Laboratories and small process plants build their vacuum and low-pressure lines from KF25 fittings. They need a manual butterfly valve that one gloved hand can open, throttle or shut. It must stay where it was left when somebody brushes past it. The line carries air, nitrogen or water, and nothing but the valve's ends holds it up.

The maker is a mid-sized valve and fittings firm. It has CNC turning and milling, grinding, welding, sheet work, polishing, cleaning and leak testing. It buys in castings, forgings, extrusions, springs, rubber and plastic mouldings and standard hardware.

| Need | Target or limit |
|---|---|
| Ends | ISO 2861 KF25 at both: flange 40 mm, recess 26.2 x 2.5 mm, rim 3 mm, back 15°, neck 28 mm at most |
| Clamps | Take 10 mm behind each flange face and reach 40 mm from the pipe's axis; the handle passes over them |
| Length, face to face | 75 mm at most |
| Handle's sweep | Within 160 mm of its turning axis |
| Height | Nothing more than 90 mm above the pipe's axis, on the handle's side |
| Mass | 1.3 kg at most |
| Clear opening when open | 200 mm² at least |
| Held positions | Open, half, shut |
| Hand force | 100 N at most to turn, 40 N at most for any other movement |
| Knock on the handle | 150 N, any direction: no lasting bend, no change of position |
| Pressure, open or shut | 1 Pa absolute to 16 bar (above 1.5 bar the user fits overpressure rings and bolted clamps) |
| Temperature | -9 to 93 °C |
| Volume | 2,000 a year |
| Factory cost | €90 at most |

# The design

The flanges are given, so my freedom lies between them and in the handle. Two loads set most of the sizes. At 16 bar a shut disc of 25.5 mm carries 511 mm² x 1.6 MPa = 818 N. A 150 N knock on a handle some 120 mm long is 18 N·m, about the stem or across it.

**A knock that must not move it**

The operator may use 100 N, which is 12 N·m on that arm. A friction brake or ball detent that resists an 18 N·m knock would also resist the operator. The valve therefore needs a positive latch with its own release. A separate trigger would need a second finger movement, so I let the knob itself do it: pull out, swing, let go.

I estimate 8 N·m to seat the disc dry and half that with a film of grease, still to be tested. At 100 N the arm must be at least 80 mm. I take 121 mm, which asks 66 N dry. With the knob pulled, the ball reaches 141 mm from the stem, inside the 160.

The lever lies 62 mm from the pipe's axis. The knob is 33 mm over its ribs, so it passes 45.5 mm from the axis, above the 40 mm clamps, and reaches 78.5 mm at its highest.

**Body and disc**

A one-piece body would need a slotted stem with the disc screwed to it inside the line. With the knob pulled, the knock bends the stem with 150 N x 125 mm = 18.75 N·m. Even a 10 mm round stem would then see 191 MPa, against 205 for annealed 304. Carried straight through a 24 mm bore, that stem covers about 233 of 452 mm² and leaves 219 before any screw heads, with screw threads in the vacuum as well.

I split the body on the stem's plane instead. The disc and both shafts can then be one piece of 304, and the seat can be a closed ring. The disc is 4 mm thick and blends into its shafts. Edge-on it covers about 158 mm² and leaves 294. The squeezed seat bulges into the bore, and I estimate 260 as fitted.

The price of the split is a bolted joint. Four M6 screws on a 67 mm circle clear the 51 mm step and stay within a 78 mm rim. Pressure over the 38 mm seat is 1.81 kN, or 23 MPa in each screw before the seat's squeeze is added. Each half is 34 mm long, so the valve is 68. A full 78 mm body between the necks would weigh about 1.1 kg alone, so I step it down outside a 10 mm rim. A finished half is about 0.37 kg.

Cut from 80 mm bar, each half would start at 1.36 kg. At €90 a valve I can't buy that much 304 to turn into chips. Casting saves metal but risks pores in a vacuum wall. With 4,000 halves a year and both halves alike, one forging die serves. Turning then makes the flange, bore, lip and seat groove, and milling makes the bush beds, holes and the flat for the handle.

**One ring, three seals**

The seat is silicone of 70 Shore A, moulded as a T-section ring. It seals the disc, the two shafts and the body joint, so there are no separate O-rings.

- **Disc:** the rim is 25.5 mm in a 24 mm bore, 0.75 mm of press all round as moulded. Its edges are rounded 1.5 mm so that they don't cut the rubber.
- **Shafts:** 14 mm bosses pass through 13.2 mm holes.
- **Joint:** the halves meet metal to metal, which fixes the squeeze. The 24.6 mm band closes to 22 mm (11 %). The hooks, 5.3 mm thick, go into 4.2 mm grooves (21 %) behind a lip, so vacuum can't draw the ring into the bore.

PTFE bushes outside the seal carry the shafts and back the rubber. The pivot bears on about 9 mm of its bush: 409 N / (11.85 x 9) = 3.8 MPa. The disc's shoulders have 0.1 mm of play against the bushes each way. With the bushes holding about 22 mm from the middle, the disc bends at about 100 MPa.

The disc is forged flat, which leaves thin stock on its faces; from round bar nearly 11 mm a side would have to be milled away.

**Latch inside the lever**

A hub sits on a 9.9 mm square at the stem's top. A cone-point set screw enters a dimple 0.2 mm lower than itself and draws the hub down on the stem's shoulder. Bending there is 18.75 N·m / 119 mm³ = 158 MPa, because the stem's 11.85 mm diameter clips the square's corners.

A collar surrounds the hub. Its slotted foot straddles both body rims, so it takes torque without a fastener, and the hub above keeps it from lifting off. A latch pin slides across the hub, and its nose drops into one of three collar holes 45° apart. The knock puts about 1.3 kN on the nose. At its root, drilled for the rod's thread, that is 67 MPa in shear and about 100 in bending. The ends of a window in the collar stop the lever with the nose in line with the end holes.

The lever is a tube, with the pull rod inside it. It is pressed into the hub, 10.04 mm in a reamed 10. At the hub's mouth the knock gives about 185 MPa; if the whole moment reached the spring's pocket it would be 255. Annealed tube could yield, so I specify cold-drawn 304, at 400 MPa.

The spring is 0.9 mm wire of 301 with seven active coils, about 3.3 N/mm. It gives 15 N latched and 28 N after the 4 mm pull, which draws the nose 1.1 mm clear. The pin then stops on the lever's end, with the spring at 10 mm and solid at about 8.

The knob is phenolic, because the lever may be as hot as the line. It is moulded round a brass insert that slides on the lever's end.

Hub, collar, pin, rod and insert are turned from bar, which needs no dies or moulds at 2,000 a year. Screws, nuts and set screw are standard stainless ones.

**Putting it together**

The seat is stretched over the disc's shafts and a bush goes on each. This set goes into one half with the disc open. The second half follows, and the screws are tightened crosswise.

For the handle, the lever is pressed into the hub. The spring goes in, then the rod with its pin, then the knob, with thread locker on both studs. With the knob pulled, the collar slides over the greased hub. The handle drops on the square and the set screw is locked through the collar's lower hole, which lines up only when the valve is open.

**Against the brief**

- **Ends and clamps:** met, to the brief's sizes. The 28 mm neck stays straight to 13 mm behind each face, past the clamp's 10, and the knob clears the clamp by 5.5.
- **Length:** met, 68 mm of 75.
- **Sweep and height:** met, 141 mm of 160 and 78.5 mm of 90.
- **Mass:** met, 1.155 kg of 1.3.
- **Opening:** met, 294 mm² as moulded against 200; the 260 fitted is an estimate.
- **Positions:** met, three holes over 90°.
- **Release:** to be tested; the spring takes 28 N, which leaves 12 N for friction.
- **Turning:** to be tested; 33 to 66 N estimated, and stiffer when hot.
- **Knock:** missed for one that also drags the knob outward: from about 24 N along the lever the latch can let go, and then only the seat's friction holds the disc. Otherwise to be tested. Lever, square and nose stay below yield. At its loosest the press fit may gape at the hub's mouth, since I estimate it stays closed to 13 N·m and the knock brings 17; the tube's smallest size must be raised until it holds. At 200 N the square would be at yield, and at 93 °C, where 304 yields near 170 MPa, already at about 160 N, so the stem must be thicker or of a stronger grade. Before release, the knob must lock itself to the lever until it is twisted, and stay locked in a test with a slanting 150 N knock. That costs extra machining and a second movement for the gloved hand. The model doesn't have this lock yet; its knob still releases with a plain pull.
- **Pressure:** disc (100 MPa) and neck (10 MPa) carry 16 bar. The screws' preload with the seat's squeeze, and the PTFE's creep, must be worked out; the PTFE bushes when hot, and tightness at both ends of the range, are to be tested.
- **Temperature:** to be tested; silicone, PTFE and phenolic are chosen for it. The wetted 304 and silicone suit air, nitrogen and water.
- **Volume:** not shown; the processes suit 2,000 a year, but their machine hours must be set against the shop's capacity.
- **Cost:** not costed; forgings, mouldings and machining must be priced against the €90. The shared forging, the single seat and the collar without fasteners serve it.

Two more points stay open. The M6x25 screws end 0.2 mm inside their nuts, with no thread to spare, and must become M6x30. The seat nearly fills its pocket, so rubber that swells can go only into the bore and tighten on the disc; the swelling must be worked out and the pocket enlarged to take it.

design.py (build123d, millimetres) builds the pieces and their assembly, and ends with product, the parts list, where each made piece names the folder of its shop programs. Its other words: bodies: what moves as one, the first standing still; joins: how the copies of a body hold; joints: a tree, each at 0 in the pose drawn; after: joints that move first; holds_by: the pair that keeps a setting, or hand, or load; stops: copies that meet at the end of a range; springs: their two ends; order: each copy with the way it comes from, and how far; show: about six seconds of the product at work; stands: false if it is held, hung or bolted down; mounted: what a wall, door or bench holds; part_of: the larger machine; yearly: how many are made in a year; spec: the ratings, loads, sizes and flows of such a product; turn: leaves its place by turning; aside: pushed off its place meanwhile.

FILE: design.py
"""Manual butterfly valve with KF25 ends and a three-position pull handle."""
from math import radians, sqrt, tan

from build123d import *


EDGE = 0.4  # broken edges
FIT = 0.1  # clearance, taken off the shaft

# ISO 2861 KF25 flange
KF_D, KF_RIM, KF_TAPER = 40, 3, 15
KF_RECESS_D, KF_RECESS_DEPTH = 26.2, 2.5
NECK_D, NECK_R = 28, 2

# Body half: heights from the joint face
HALF_LEN, BORE_D = 34, 24
BODY_D, BODY_T = 78, 10
STEP_D, STEP_Z, STEP_R, CONE_Z = 51, 15, 1, 19.5
KF_ROOT_Z = HALF_LEN - KF_RIM - (KF_D - NECK_D) / 2 * tan(radians(KF_TAPER))
BOLT_CIRCLE, BOLT_HOLE_D, BOLTS, BOLT_START = 67, 6.4, 4, 45
PAD = 37  # flat under the collar, from the pipe's axis
LIP_D, LIP_Z, LIP_R, GROOVE_Z = 29.6, 11, 1.5, 14  # the lip that the seat hooks behind
BED_D, BED_END, BED_R = 15, 30, 5  # for the bushes, with the ball mill's run-out
SLOT_LEN, SLOT_W, SLOT_DEPTH = 19, 3.5, 7.7  # squares the end of each bed
CHANNEL_D = 12.5  # clears the stem

# Seat, 70 Shore A, as moulded: the lips squeeze its hooks by 21 % and its band by 11 %; it fills its pocket, and swells into the bore
SEAT_D, SEAT_W, BAND_W, HOOK_D, SEAT_R = 38, 27.6, 24.6, 27.4, 0.5
SEAT_HOLE_D, VENT_D = 13.2, 1.2

# Bush: from the disc's shoulder to the end of its bed
STEM_D, BUSH_LEN, BUSH_NIP = 12, 13, 0.3  # it presses so far into the seat
BUSH_D, BUSH_START = BED_D - FIT, BED_END - BUSH_LEN

# Collar and hub: depths from their common top face
TOP = 71  # from the pipe's axis
COLLAR_D, HUB_D, COLLAR_LEN = 32, 26, 39
FOOT_W, FOOT_DROP = 2 * BODY_T + FIT, TOP - PAD
CUP_DEPTH = 31
HUB_LEN = CUP_DEPTH - 2 * FIT  # the stem's shoulder holds the hub just off the collar's floor
LEVER_DROP, WINDOW_DROP = 9, 15
WINDOW_END, OVERRUN = 5.05, 0.1  # at each stop the nose is in line with an end hole
LATCH_ANGLES, LATCH_HOLE_D, LATCH_SINK_D = (0, 45, 90), 6.5, 8.4
SCREW_ANGLE, SCREW_DROP, ACCESS_D, ACCESS_SINK_D = 45, 24.5, 7, 9
SCREW_D, SCREW_PITCH, SCREW_LEN, SCREW_TIP_D = 6, 1, 8, 1.5  # set screw
SQUARE, SOCKET_DEPTH, PILOT_D, PILOT_DEPTH = 10, 11, 10.2, 15  # the pilot's flat-bottomed end takes the broach's chips

# Disc: heights along its stem, from the pipe's axis; shut, its rim presses 0.75 into the seat as moulded, and 1.4 as fitted
DISC_D, DISC_T, DISC_FLAT, DISC_BLEND, RIM_R = 25.5, 4, 5, 8, 1.5
BOSS_D, BOSS_R, BOSS_END = 14, 2.5, BUSH_START - FIT  # the bosses seal in the seat, and their shoulders bear on the bushes
SHAFT_D = STEM_D - 0.15  # room for the PTFE to close in when hot
PIVOT_END, LEAD_IN = 27, 1
CENTRE_D, CENTRE_PILOT_D, CENTRE_DEPTH = 4, 2, 4  # 60 degree centre holes
SHOULDER = TOP - HUB_LEN
STEM_END = SHOULDER + SOCKET_DEPTH - 0.5
DIMPLE_D, DRAW = 4.5, 0.2  # the dimple lies so far below the set screw, which draws the hub down on the shoulder
SCREW_END = (SQUARE - FIT - DIMPLE_D + SCREW_TIP_D) / 2 + DRAW + SCREW_LEN

# Knob: heights from the ball's centre toward the lever
KNOB_D, KNOB_MOUTH_D = 32, 10.4
RIBS, RIB_D, RIB_W, RIB_DEPTH = 90, 33, 3, 0.4
INSERT_Z, INSERT_D, INSERT_LEN = 13, 14, 25
GUIDE_D, GUIDE_DEPTH = 10.1, 15  # the insert slides on the lever's end
WAIST_D, WAIST_W, WAIST_DROP = 11, 3, 20  # keys the insert in the knob

# Lever and latch: lengths along the lever, from the stem's axis toward the nose
LEVER_D, KNOB_REACH = 10, 121
TUBE_D, TUBE_BORE = LEVER_D + 0.04, 5.5  # the lever is a ground tube, pressed into the hub's reamed bore
STROKE = 4  # draws the nose 1.1 clear of the collar
NOSE_ROOT_D, NOSE_TIP_D, NOSE_LEN = 6.4, 5.7, 3.5  # the taper finds the hole, and is too slight to cam out
PIN_D, PIN_LEN = LEVER_D - FIT / 2, 7
ROD_D, STUD_D, STUD_PITCH, STUD_LEN = 5, 4, 0.7, 6  # pull rod; both studs are set with thread locker
RELIEF, TAP_PAST, DRILL_PAST = 1.5, 1.2, 2.4  # behind each stud's thread, and past its tip
WIRE, SPRING_D, COILS, SPRING_FREE, SPRING_LEN = 0.9, 7.3, 7, 18.5, 14  # about 15 N latched and 28 N pulled
POCKET_D, POCKET_DEPTH = 7.5, SPRING_LEN - STROKE  # in the lever, for the spring
PIN_X = sqrt((HUB_D / 2) ** 2 - (PIN_D / 2 - EDGE) ** 2) - PIN_LEN  # latched, the pin's shoulder bears on the collar's bore
LEVER_END, POCKET_X = PIN_X - STROKE, PIN_X - SPRING_LEN  # pulled, the pin stops on the lever's end
ROD_LEN = PIN_X + KNOB_REACH - INSERT_Z + GUIDE_DEPTH
LEVER_LEN = ROD_LEN - STROKE - 0.5

UP = (Align.CENTER, Align.CENTER, Align.MIN)
DOWN = (Align.CENTER, Align.CENTER, Align.MAX)


def rims(part, *places):
    """The circular edges round Z at each (diameter, height)."""
    circles = part.edges().filter_by(GeomType.CIRCLE)
    return [e for e in circles for d, z in places if abs(e.radius - d / 2) < 0.01 and (e.arc_center - Vector(0, 0, z)).length < 0.01]


def radial(angle, radius, drop):
    """A plane on the collar or hub that faces outward, so many degrees clockwise from +X."""
    way = Vector(1, 0, 0).rotate(Axis.Z, -angle)
    return Plane(way * radius - Vector(0, 0, drop), z_dir=way)


def drilled(d, depth):
    """A blind hole from z = 0 down, with the point of a 140 degree drill."""
    with BuildPart(mode=Mode.PRIVATE) as hole:
        with BuildSketch(Plane.XZ):
            Polygon((0, 0), (0, -depth - d / 2 * tan(radians(20))), (d / 2, -depth), (d / 2, 0), align=None)
        revolve(axis=Axis.Z)
    return hole.part


def tapped():
    """A blind thread from z = 0 down, for one of the pull rod's studs."""
    depth = STUD_LEN + TAP_PAST
    return drilled(STUD_D - STUD_PITCH, STUD_LEN + DRILL_PAST) + Solid.make_cylinder(STUD_D / 2, depth, Plane.XY.offset(-depth))


def stud():
    """Half section (r, z) of a stud from its shoulder up: relief, thread and lead chamfer."""
    lead = 0.8 * STUD_PITCH
    root = STUD_D / 2 - lead
    return [(root, 0), (root, RELIEF), (STUD_D / 2, RELIEF), (STUD_D / 2, STUD_LEN - lead), (root, STUD_LEN), (0, STUD_LEN)]


def make_body_half():
    with BuildPart() as half:
        with BuildSketch(Plane.XZ):
            Polygon((SEAT_D / 2, 0), (BODY_D / 2, 0), (BODY_D / 2, BODY_T), (STEP_D / 2, BODY_T), (STEP_D / 2, STEP_Z),
                    (NECK_D / 2, CONE_Z), (NECK_D / 2, KF_ROOT_Z), (KF_D / 2, HALF_LEN - KF_RIM), (KF_D / 2, HALF_LEN),
                    (BORE_D / 2, HALF_LEN), (BORE_D / 2, LIP_Z), (LIP_D / 2, LIP_Z), (LIP_D / 2, GROOVE_Z), (SEAT_D / 2, GROOVE_Z), align=None)
        revolve(axis=Axis.Z)
        with Locations((0, 0, HALF_LEN)):  # takes the KF25 centring ring
            Cylinder(KF_RECESS_D / 2, KF_RECESS_DEPTH, align=DOWN, mode=Mode.SUBTRACT)
        fillet(rims(half, (NECK_D, CONE_Z), (NECK_D, KF_ROOT_Z)), NECK_R)
        fillet(rims(half, (STEP_D, BODY_T)), STEP_R)
        fillet(rims(half, (LIP_D, LIP_Z)), LIP_R)
        fillet(rims(half, (LIP_D, GROOVE_Z), (SEAT_D, GROOVE_Z)), SEAT_R)
        chamfer(rims(half, (BODY_D, 0), (BODY_D, BODY_T), (SEAT_D, 0)), EDGE)
        chamfer(rims(half, (KF_D, HALF_LEN), (KF_RECESS_D, HALF_LEN), (BORE_D, HALF_LEN - KF_RECESS_DEPTH), (BORE_D, LIP_Z)), EDGE / 2)
        with PolarLocations(BOLT_CIRCLE / 2, BOLTS, BOLT_START):
            Hole(BOLT_HOLE_D / 2)
        with BuildSketch():  # bush beds and the stem's channel
            RectangleRounded(BED_D, 2 * (BED_END - SLOT_W + BED_R), BED_R)
            with Locations((0, -BODY_D / 4)):
                Rectangle(CHANNEL_D, BODY_D / 2)
            split(bisect_by=Plane.YZ)
        revolve(axis=Axis.Y, mode=Mode.SUBTRACT)
        with BuildSketch():  # a flat wall behind each bush
            with GridLocations(0, 2 * BED_END - SLOT_W, 1, 2):
                SlotOverall(SLOT_LEN, SLOT_W)
        extrude(amount=SLOT_DEPTH, mode=Mode.SUBTRACT)
        split(bisect_by=Plane.XZ.offset(PAD), keep=Keep.BOTTOM)
    return half.part


def make_seat():
    with BuildPart() as seat:
        Cylinder(SEAT_D / 2, SEAT_W)
        Hole(BORE_D / 2)
        with Locations(Plane.XY.offset(BAND_W / 2), -Plane.XY.offset(-BAND_W / 2)):
            Cylinder(HOOK_D / 2, SEAT_W, align=UP, mode=Mode.SUBTRACT)
        fillet(rims(seat, *[(d, side * w / 2) for d, w in ((SEAT_D, SEAT_W), (HOOK_D, SEAT_W), (HOOK_D, BAND_W)) for side in (1, -1)]), SEAT_R)
        with Locations(*[radial(a, SEAT_D / 2, 0) for a in (90, 270)]):  # tight on the disc's bosses, with a flat seat for each bush
            CounterBoreHole(SEAT_HOLE_D / 2, BED_D / 2, SEAT_D / 2 - BUSH_START - BUSH_NIP, SEAT_D / 2)
        with PolarLocations(SEAT_D / 2, 2):  # vent both grooves to the body's joint
            Hole(VENT_D / 2)
    return seat.part


def disc_faces(thickness):
    """What lies beyond the disc's two faces, which blend up into its shafts."""
    with BuildPart(mode=Mode.PRIVATE) as room:
        with BuildSketch(Plane.YZ):
            with Locations(*[(side * (thickness + DISC_D) / 2, 0) for side in (1, -1)]):
                RectangleRounded(DISC_D, DISC_FLAT + 2 * DISC_BLEND, DISC_BLEND)
        extrude(amount=DISC_D, both=True)
    return room.part


def dimple_plane():
    """On the square's flat that faces the set screw."""
    return radial(SCREW_ANGLE, (SQUARE - FIT) / 2, SCREW_DROP + DRAW - TOP)


def make_disc():
    with BuildPart() as disc:
        Sphere(DISC_D / 2)
        Cylinder(BOSS_D / 2, 2 * BOSS_END)
        root = sqrt(DISC_D ** 2 - BOSS_D ** 2) / 2
        fillet(rims(disc, (BOSS_D, root), (BOSS_D, -root)), BOSS_R)
        add(disc_faces(DISC_T), mode=Mode.SUBTRACT)
        fillet([e for side in disc.faces().filter_by(Axis.Y) for e in side.edges().filter_by(GeomType.CIRCLE)], RIM_R)  # runs all round each face
        with Locations((0, 0, -PIVOT_END)):
            Cylinder(SHAFT_D / 2, PIVOT_END - BOSS_END, align=UP)
        with Locations((0, 0, STEM_END)):
            Cylinder(SHAFT_D / 2, STEM_END - BOSS_END, align=DOWN)
        chamfer(rims(disc, (BOSS_D, -BOSS_END), (BOSS_D, BOSS_END)), EDGE / 2)
        chamfer(rims(disc, (SHAFT_D, -PIVOT_END), (SHAFT_D, STEM_END)), LEAD_IN)
        with BuildSketch(Plane.XY.offset(SHOULDER)):  # drive square, one flat toward the set screw
            Circle(STEM_D)
            Rectangle(SQUARE - FIT, SQUARE - FIT, rotation=SCREW_ANGLE, mode=Mode.SUBTRACT)
        extrude(amount=STEM_END - SHOULDER, mode=Mode.SUBTRACT)
        with Locations(dimple_plane()):
            Cone(0, DIMPLE_D / 2, DIMPLE_D / 2, align=DOWN, mode=Mode.SUBTRACT)
        with Locations(Plane.XY.offset(STEM_END), -Plane.XY.offset(-PIVOT_END)):
            CounterSinkHole(CENTRE_PILOT_D / 2, CENTRE_D / 2, CENTRE_DEPTH, 60)
    return disc.part


def make_bush():
    with BuildPart() as bush:  # its chamfered end faces the disc
        Cylinder(BUSH_D / 2, BUSH_LEN, align=UP)
        Hole(STEM_D / 2)
        chamfer(rims(bush, (BUSH_D, BUSH_LEN), (STEM_D, BUSH_LEN)), EDGE / 2)
    return bush.part


def make_collar():
    with BuildPart() as collar:
        Cylinder(COLLAR_D / 2, COLLAR_LEN, align=DOWN)
        CounterBoreHole(CHANNEL_D / 2, HUB_D / 2, CUP_DEPTH)
        chamfer(rims(collar, (COLLAR_D, 0), (COLLAR_D, -COLLAR_LEN)), EDGE)
        with Locations((0, 0, -FOOT_DROP)):  # the foot straddles both body rims
            Box(FOOT_W, 2 * COLLAR_D, COLLAR_LEN, align=DOWN, mode=Mode.SUBTRACT)
        with Locations((WINDOW_END, -WINDOW_END, -WINDOW_DROP)):  # the window's ends stop the lever
            Box(COLLAR_D, COLLAR_D, WINDOW_DROP, align=(Align.MAX, Align.MIN, Align.MIN), mode=Mode.SUBTRACT)
        with Locations(*[radial(a, COLLAR_D / 2, LEVER_DROP) for a in LATCH_ANGLES]):
            CounterSinkHole(LATCH_HOLE_D / 2, LATCH_SINK_D / 2, COLLAR_D / 4, 90)
        with Locations(radial(SCREW_ANGLE, COLLAR_D / 2, SCREW_DROP)):
            CounterSinkHole(ACCESS_D / 2, ACCESS_SINK_D / 2, COLLAR_D / 4, 90)
    return collar.part


def make_hub():
    d = HUB_D - FIT
    with BuildPart() as hub:
        Cylinder(d / 2, HUB_LEN, align=DOWN)
        chamfer(rims(hub, (d, 0), (d, -HUB_LEN)), EDGE)
        with Locations(radial(0, 0, LEVER_DROP)):  # holds the lever and guides the latch pin
            Hole(LEVER_D / 2)
        with Locations(-Plane.XY.offset(-HUB_LEN)):  # square socket
            Cylinder(PILOT_D / 2, PILOT_DEPTH, align=DOWN, mode=Mode.SUBTRACT)
            Box(SQUARE, SQUARE, SOCKET_DEPTH, rotation=(0, 0, SCREW_ANGLE), align=DOWN, mode=Mode.SUBTRACT)
        with Locations(radial(SCREW_ANGLE, 0, SCREW_DROP)):  # M6 for the set screw
            Cylinder(SCREW_D / 2, HUB_D, align=UP, mode=Mode.SUBTRACT)
    return hub.part


def make_lever():
    with BuildPart() as lever:
        Cylinder(TUBE_D / 2, LEVER_LEN, align=DOWN)
        CounterBoreHole(TUBE_BORE / 2, POCKET_D / 2, POCKET_DEPTH)
        chamfer(rims(lever, (TUBE_D, 0), (TUBE_D, -LEVER_LEN)), EDGE)
    return lever.part


def make_pull_rod():
    with BuildPart() as rod:
        with BuildSketch(Plane.XZ):
            Polygon((0, 0), (ROD_D / 2, 0), (ROD_D / 2, ROD_LEN / 2), *[(r, z + ROD_LEN / 2) for r, z in stud()], align=None)
        revolve(axis=Axis.Z)
        mirror(about=Plane.XY)
    return rod.part


def make_latch_pin():
    with BuildPart() as pin:
        Cylinder(PIN_D / 2, PIN_LEN, align=DOWN)
        with Locations((0, 0, -PIN_LEN)):
            Cone(NOSE_TIP_D / 2, NOSE_ROOT_D / 2, NOSE_LEN, align=DOWN)
        chamfer(rims(pin, (NOSE_TIP_D, -PIN_LEN - NOSE_LEN), (PIN_D, -PIN_LEN), (PIN_D, 0)), EDGE)
        add(tapped(), mode=Mode.SUBTRACT)
    return pin.part


def make_latch_spring():
    with BuildPart() as spring:  # the room that its coils take
        Cylinder(SPRING_D / 2, SPRING_LEN, align=UP)
        Hole(SPRING_D / 2 - WIRE)
    return spring.part


def insert_outside():
    with BuildPart(mode=Mode.PRIVATE) as plug:
        Cylinder(INSERT_D / 2, INSERT_LEN, align=DOWN)
        chamfer(rims(plug, (INSERT_D, 0), (INSERT_D, -INSERT_LEN)), LEAD_IN)
        with BuildSketch(Plane.XY.offset(-WAIST_DROP)):
            Circle(INSERT_D)
            Circle(WAIST_D / 2, mode=Mode.SUBTRACT)
        extrude(amount=WAIST_W / 2, both=True, mode=Mode.SUBTRACT)
    return plug.part


def make_knob_insert():
    with BuildPart() as insert:  # knurled outside
        add(insert_outside())
        Cylinder(GUIDE_D / 2, GUIDE_DEPTH, align=DOWN, mode=Mode.SUBTRACT)
        chamfer(rims(insert, (GUIDE_D, 0)), EDGE / 2)
        with Locations((0, 0, -GUIDE_DEPTH)):
            add(tapped(), mode=Mode.SUBTRACT)
    return insert.part


def knurl(d, depth, ribs):
    """The corners of a straight knurl's outline."""
    return [Vector(d / 2 - i % 2 * depth, 0).rotate(Axis.Z, 180 * i / ribs) for i in range(2 * ribs)]


def knob_outside():
    with BuildPart(mode=Mode.PRIVATE) as ball:
        Sphere(KNOB_D / 2)
        with BuildSketch():  # ribbed band
            Polygon(*knurl(RIB_D, RIB_DEPTH, RIBS), align=None)
        extrude(amount=RIB_W / 2, both=True)
    return ball.part


def make_knob():
    with BuildPart() as knob:
        add(knob_outside())
        with Locations((0, 0, INSERT_Z)):
            add(insert_outside(), mode=Mode.SUBTRACT)
            Cylinder(KNOB_MOUTH_D / 2, KNOB_D, align=UP, mode=Mode.SUBTRACT)
    return knob.part


def make_body_screw():
    with BuildPart() as screw:  # ISO 4762 M6x25
        Cylinder(5, 6, align=UP)
        Cylinder(3, 25, align=DOWN)
        chamfer(rims(screw, (10, 6), (6, -25)), 0.5)
        with BuildSketch(Plane.XY.offset(1.2)):  # the head is knurled above a plain band
            Circle(6)
            Polygon(*knurl(10.1, 0.25, 40), align=None, mode=Mode.SUBTRACT)
        extrude(amount=6, mode=Mode.SUBTRACT)
        with BuildSketch(Plane.XY.offset(6)):
            RegularPolygon(2.5, 6, major_radius=False)
        extrude(amount=-3.3, mode=Mode.SUBTRACT)
    return screw.part


def make_nut():
    with BuildPart() as nut:  # ISO 4032 M6
        Cylinder(5.8, 5.2, align=UP)
        chamfer(nut.edges().filter_by(GeomType.CIRCLE), 0.7)
        with BuildSketch():
            RegularPolygon(5, 6, major_radius=False)
        extrude(amount=5.2, mode=Mode.INTERSECT)
        Hole(3)
        chamfer(rims(nut, (6, 0), (6, 5.2)), 0.35)
    return nut.part


def make_set_screw():
    with BuildPart() as screw:  # ISO 4027 M6x8, cone point
        Cylinder(SCREW_D / 2, SCREW_LEN, align=DOWN)
        chamfer(rims(screw, (SCREW_D, -SCREW_LEN)), (SCREW_D - SCREW_TIP_D) / 2)
        with BuildSketch():
            RegularPolygon(1.5, 6, major_radius=False)
        extrude(amount=-3, mode=Mode.SUBTRACT)
    return screw.part


AXIS_Z, LEVER_X = BODY_D / 2, LEVER_DROP - TOP

if __name__ == "__main__":
    centre = Pos(0, 0, AXIS_Z) * Rot(0, 0, -90)
    front, rear, stem = centre * Rot(0, 90, 0), centre * Rot(0, -90, 0), centre * Rot(90, 0, 0)
    top = stem * Pos(0, 0, TOP)
    to_knob, to_nose = Pos(LEVER_X, 0, 0) * rear, Pos(LEVER_X, 0, 0) * front
    bolts = [Pos(0, 0, BODY_T) * place for place in PolarLocations(BOLT_CIRCLE / 2, BOLTS, BOLT_START)]
    half, bush, screw, nut = make_body_half(), make_bush(), make_body_screw(), make_nut()
    assembly = Compound(children=[
        front * half,  # Body half-1
        rear * half,  # Body half-2
        front * make_seat(),  # Seat-1
        stem * make_disc(),  # Disc-1
        *[stem * Rot(flip, 0, 0) * Pos(0, 0, -BED_END) * bush for flip in (180, 0)],  # Bush
        *[rear * place * screw for place in bolts],  # Body screw
        *[front * place * nut for place in bolts],  # Nut
        top * make_collar(),  # Collar-1
        top * make_hub(),  # Hub-1
        top * radial(SCREW_ANGLE, SCREW_END, SCREW_DROP).location * make_set_screw(),  # Set screw-1
        to_nose * Pos(0, 0, LEVER_END) * make_lever(),  # Lever-1
        to_nose * Pos(0, 0, PIN_X - ROD_LEN / 2) * make_pull_rod(),  # Pull rod-1
        to_knob * Pos(0, 0, -PIN_X) * make_latch_pin(),  # Latch pin-1
        to_nose * Pos(0, 0, POCKET_X) * make_latch_spring(),  # Latch spring-1
        to_nose * Pos(0, 0, -KNOB_REACH) * make_knob(),  # Knob-1
        to_nose * Pos(0, 0, INSERT_Z - KNOB_REACH) * make_knob_insert(),  # Knob insert-1
    ])


def on_lever(toward_nose):
    return [LEVER_X, -toward_nose, AXIS_Z]


def thread(male, d, pitch, start, end):
    return [{"male": male, "d": d, "pitch": pitch, "from": [0, 0, start], "to": [0, 0, end]}]


BRIGHT = {"material": "stainless steel 304", "finish": "stainless steel"}
POLISHED = BRIGHT | {"finish": "polished stainless steel"}
SLIDING = ["Pull rod-1", "Latch pin-1", "Knob-1", "Knob insert-1"]
SHUT = LATCH_ANGLES[-1]

product = {
    "name": "Manual butterfly valve, KF25",
    "yearly": 2000,
    "pieces": {
        "Body half": {"folder": "body_half", **POLISHED},
        "Seat": {"folder": "seat", "material": "silicone", "finish": "white silicone"},
        "Disc": {"folder": "disc", **POLISHED},
        "Bush": {"folder": "bush", "material": "PTFE", "finish": "white plastic"},
        "Collar": {"folder": "collar", **POLISHED},
        "Hub": {"folder": "hub", **POLISHED},
        "Lever": {"folder": "lever", **POLISHED},
        "Pull rod": {"folder": "pull_rod", **BRIGHT,
                     "threads": [t for side in (1, -1) for t in thread(True, STUD_D, STUD_PITCH, side * (ROD_LEN / 2 + RELIEF), side * (ROD_LEN / 2 + STUD_LEN))]},
        "Latch pin": {"folder": "latch_pin", **BRIGHT, "threads": thread(False, STUD_D, STUD_PITCH, 0, -STUD_LEN - TAP_PAST)},
        "Latch spring": {"folder": "latch_spring", **BRIGHT, "material": "stainless spring steel 301"},
        "Knob": {"folder": "knob", "material": "bakelite", "finish": "black plastic"},
        "Knob insert": {"folder": "knob_insert", "material": "brass C360", "finish": "brass",
                        "threads": thread(False, STUD_D, STUD_PITCH, -GUIDE_DEPTH, -GUIDE_DEPTH - STUD_LEN - TAP_PAST)},
        "Body screw": {"bought": "ISO4762 M6x25", **BRIGHT},
        "Nut": {"bought": "ISO4032 M6", **BRIGHT},
        "Set screw": {"bought": "ISO4027 M6x8 cone point set screw", **BRIGHT, "threads": thread(True, SCREW_D, SCREW_PITCH, 0, (SCREW_D - SCREW_TIP_D) / 2 - SCREW_LEN)},
    },
    # Hub, latch pin, nose and the knob's insert are greased when the handle is built
    "bodies": {"body": ["Body half-1", "Body half-2"], "rotor": ["Disc-1", "Hub-1", "Set screw-1", "Lever-1", "Latch spring-1"], "latch": SLIDING},
    "joins": [["Knob-1", "Knob insert-1", "overmould"], ["Lever-1", "Hub-1", "press"]],
    "joints": [
        {"name": "turn", "type": "hinge", "on": "body", "moves": "rotor", "at": on_lever(0), "axis": [1, 0, 0], "range": [-OVERRUN, SHUT + OVERRUN],
         "after": {"pull": STROKE}, "holds_by": ["Latch pin-1", "Collar-1"]},
        {"name": "pull", "type": "slide", "on": "rotor", "moves": "latch", "at": on_lever(0), "axis": [0, 1, 0], "range": [0, STROKE]},
    ],
    "stops": [
        {"joint": "turn", "at": -OVERRUN, "between": ["Lever-1", "Collar-1"]},
        {"joint": "turn", "at": SHUT + OVERRUN, "between": ["Lever-1", "Collar-1"]},
        {"joint": "pull", "at": 0, "between": ["Latch pin-1", "Collar-1"]},
        {"joint": "pull", "at": STROKE, "between": ["Latch pin-1", "Lever-1"]},
    ],
    "springs": [{"copy": "Latch spring-1", "from": ["rotor", on_lever(POCKET_X)], "to": ["latch", on_lever(PIN_X)]}],
    "order": [
        {"put": ["Body half-1"]},
        {"group": "closure", "steps": [
            {"put": ["Disc-1"]},
            {"put": ["Seat-1"], "from": [-1, 0, 0], "travel": 75},  # one hole goes down the stem, then the ring is stretched over the pivot
            {"put": ["Bush-1"], "from": [-1, 0, 0], "travel": 40},
            {"put": ["Bush-2"], "from": [1, 0, 0], "travel": 15}]},
        {"put": ["@closure"], "from": [0, 1, 0], "travel": 30},
        {"put": ["Body half-2"], "from": [0, 1, 0], "travel": 30},
        {"put": [f"Body screw-{i + 1}" for i in range(BOLTS)], "from": [0, 1, 0], "travel": 30},
        {"put": [f"Nut-{i + 1}" for i in range(BOLTS)], "from": [0, -1, 0], "travel": 10},
        {"group": "handle", "steps": [
            {"put": ["Hub-1"]},
            {"put": ["Lever-1"], "from": [0, 1, 0], "travel": 20},
            {"put": ["Latch spring-1"], "from": [0, -1, 0], "travel": 25},
            {"group": "rod", "steps": [{"put": ["Pull rod-1"]}, {"put": ["Latch pin-1"], "from": [0, -1, 0], "travel": 15}]},
            {"put": ["@rod"], "from": [0, -1, 0], "travel": 145},
            # The knob is moulded round its insert, not pushed on
            {"group": "ball", "steps": [{"put": ["Knob insert-1"]}, {"put": ["Knob-1"], "from": [0, 1, 0], "travel": 30}]},
            {"put": ["@ball"], "from": [0, 1, 0], "travel": 30},
            {"put": ["Collar-1"], "from": [1, 0, 0], "travel": 40, "aside": {copy: [0, STROKE, 0] for copy in SLIDING}}]},
        {"put": ["@handle"], "from": [-1, 0, 0], "travel": 30},
        {"put": ["Set screw-1"], "from": [0, -1, -1], "travel": 15},
    ],
    "show": [
        {"move": {"pull": STROKE}, "seconds": 0.6}, {"move": {"turn": SHUT}, "seconds": 1.8}, {"move": {"pull": 0}, "seconds": 0.6},
        {"move": {"pull": STROKE}, "seconds": 0.6}, {"move": {"turn": 0}, "seconds": 1.8}, {"move": {"pull": 0}, "seconds": 0.6},
    ],
    "stands": False,
    "mounted": ["Body half-1", "Body half-2"],  # by the line's two KF clamps
    "part_of": "vacuum line",
    "spec": {
        "mates": [["Body half-1", "KF25 flange", [0, -HALF_LEN, AXIS_Z], [0, -1, 0]],
                  ["Body half-2", "KF25 flange", [0, HALF_LEN, AXIS_Z], [0, 1, 0]]],
        "vacuum": ["Body half-1", "Body half-2"], "wetted": ["Body half-1", "Body half-2", "Disc-1", "Seat-1"],
        "mbar": 0.01, "range_c": [-9, 93], "bake_c": 93, "meets": ["air", "N2", "water"],
        "bar": 16,  # the valve's rating; above 1.5 bar the line's KF joints need overpressure rings and bolted clamps
        "grams": 1155,
        "flows": [{"of": "air", "bar": 16, "in": [0, 4 - HALF_LEN, AXIS_Z], "out": [0, HALF_LEN - 4, AXIS_Z],
                   "open": {"turn": 0}, "shut": {"turn": SHUT}}],
        "loads": [{"in": "Body half-1", "bar": 16}, {"joint": "turn", "newtons": 100}],
        "work": [{"drive": "turn", "by": "hand", "out": "turn", "travel": SHUT, "newtons": 8000}],  # N mm, to seat the disc dry; half of it with a film of grease
    },
}
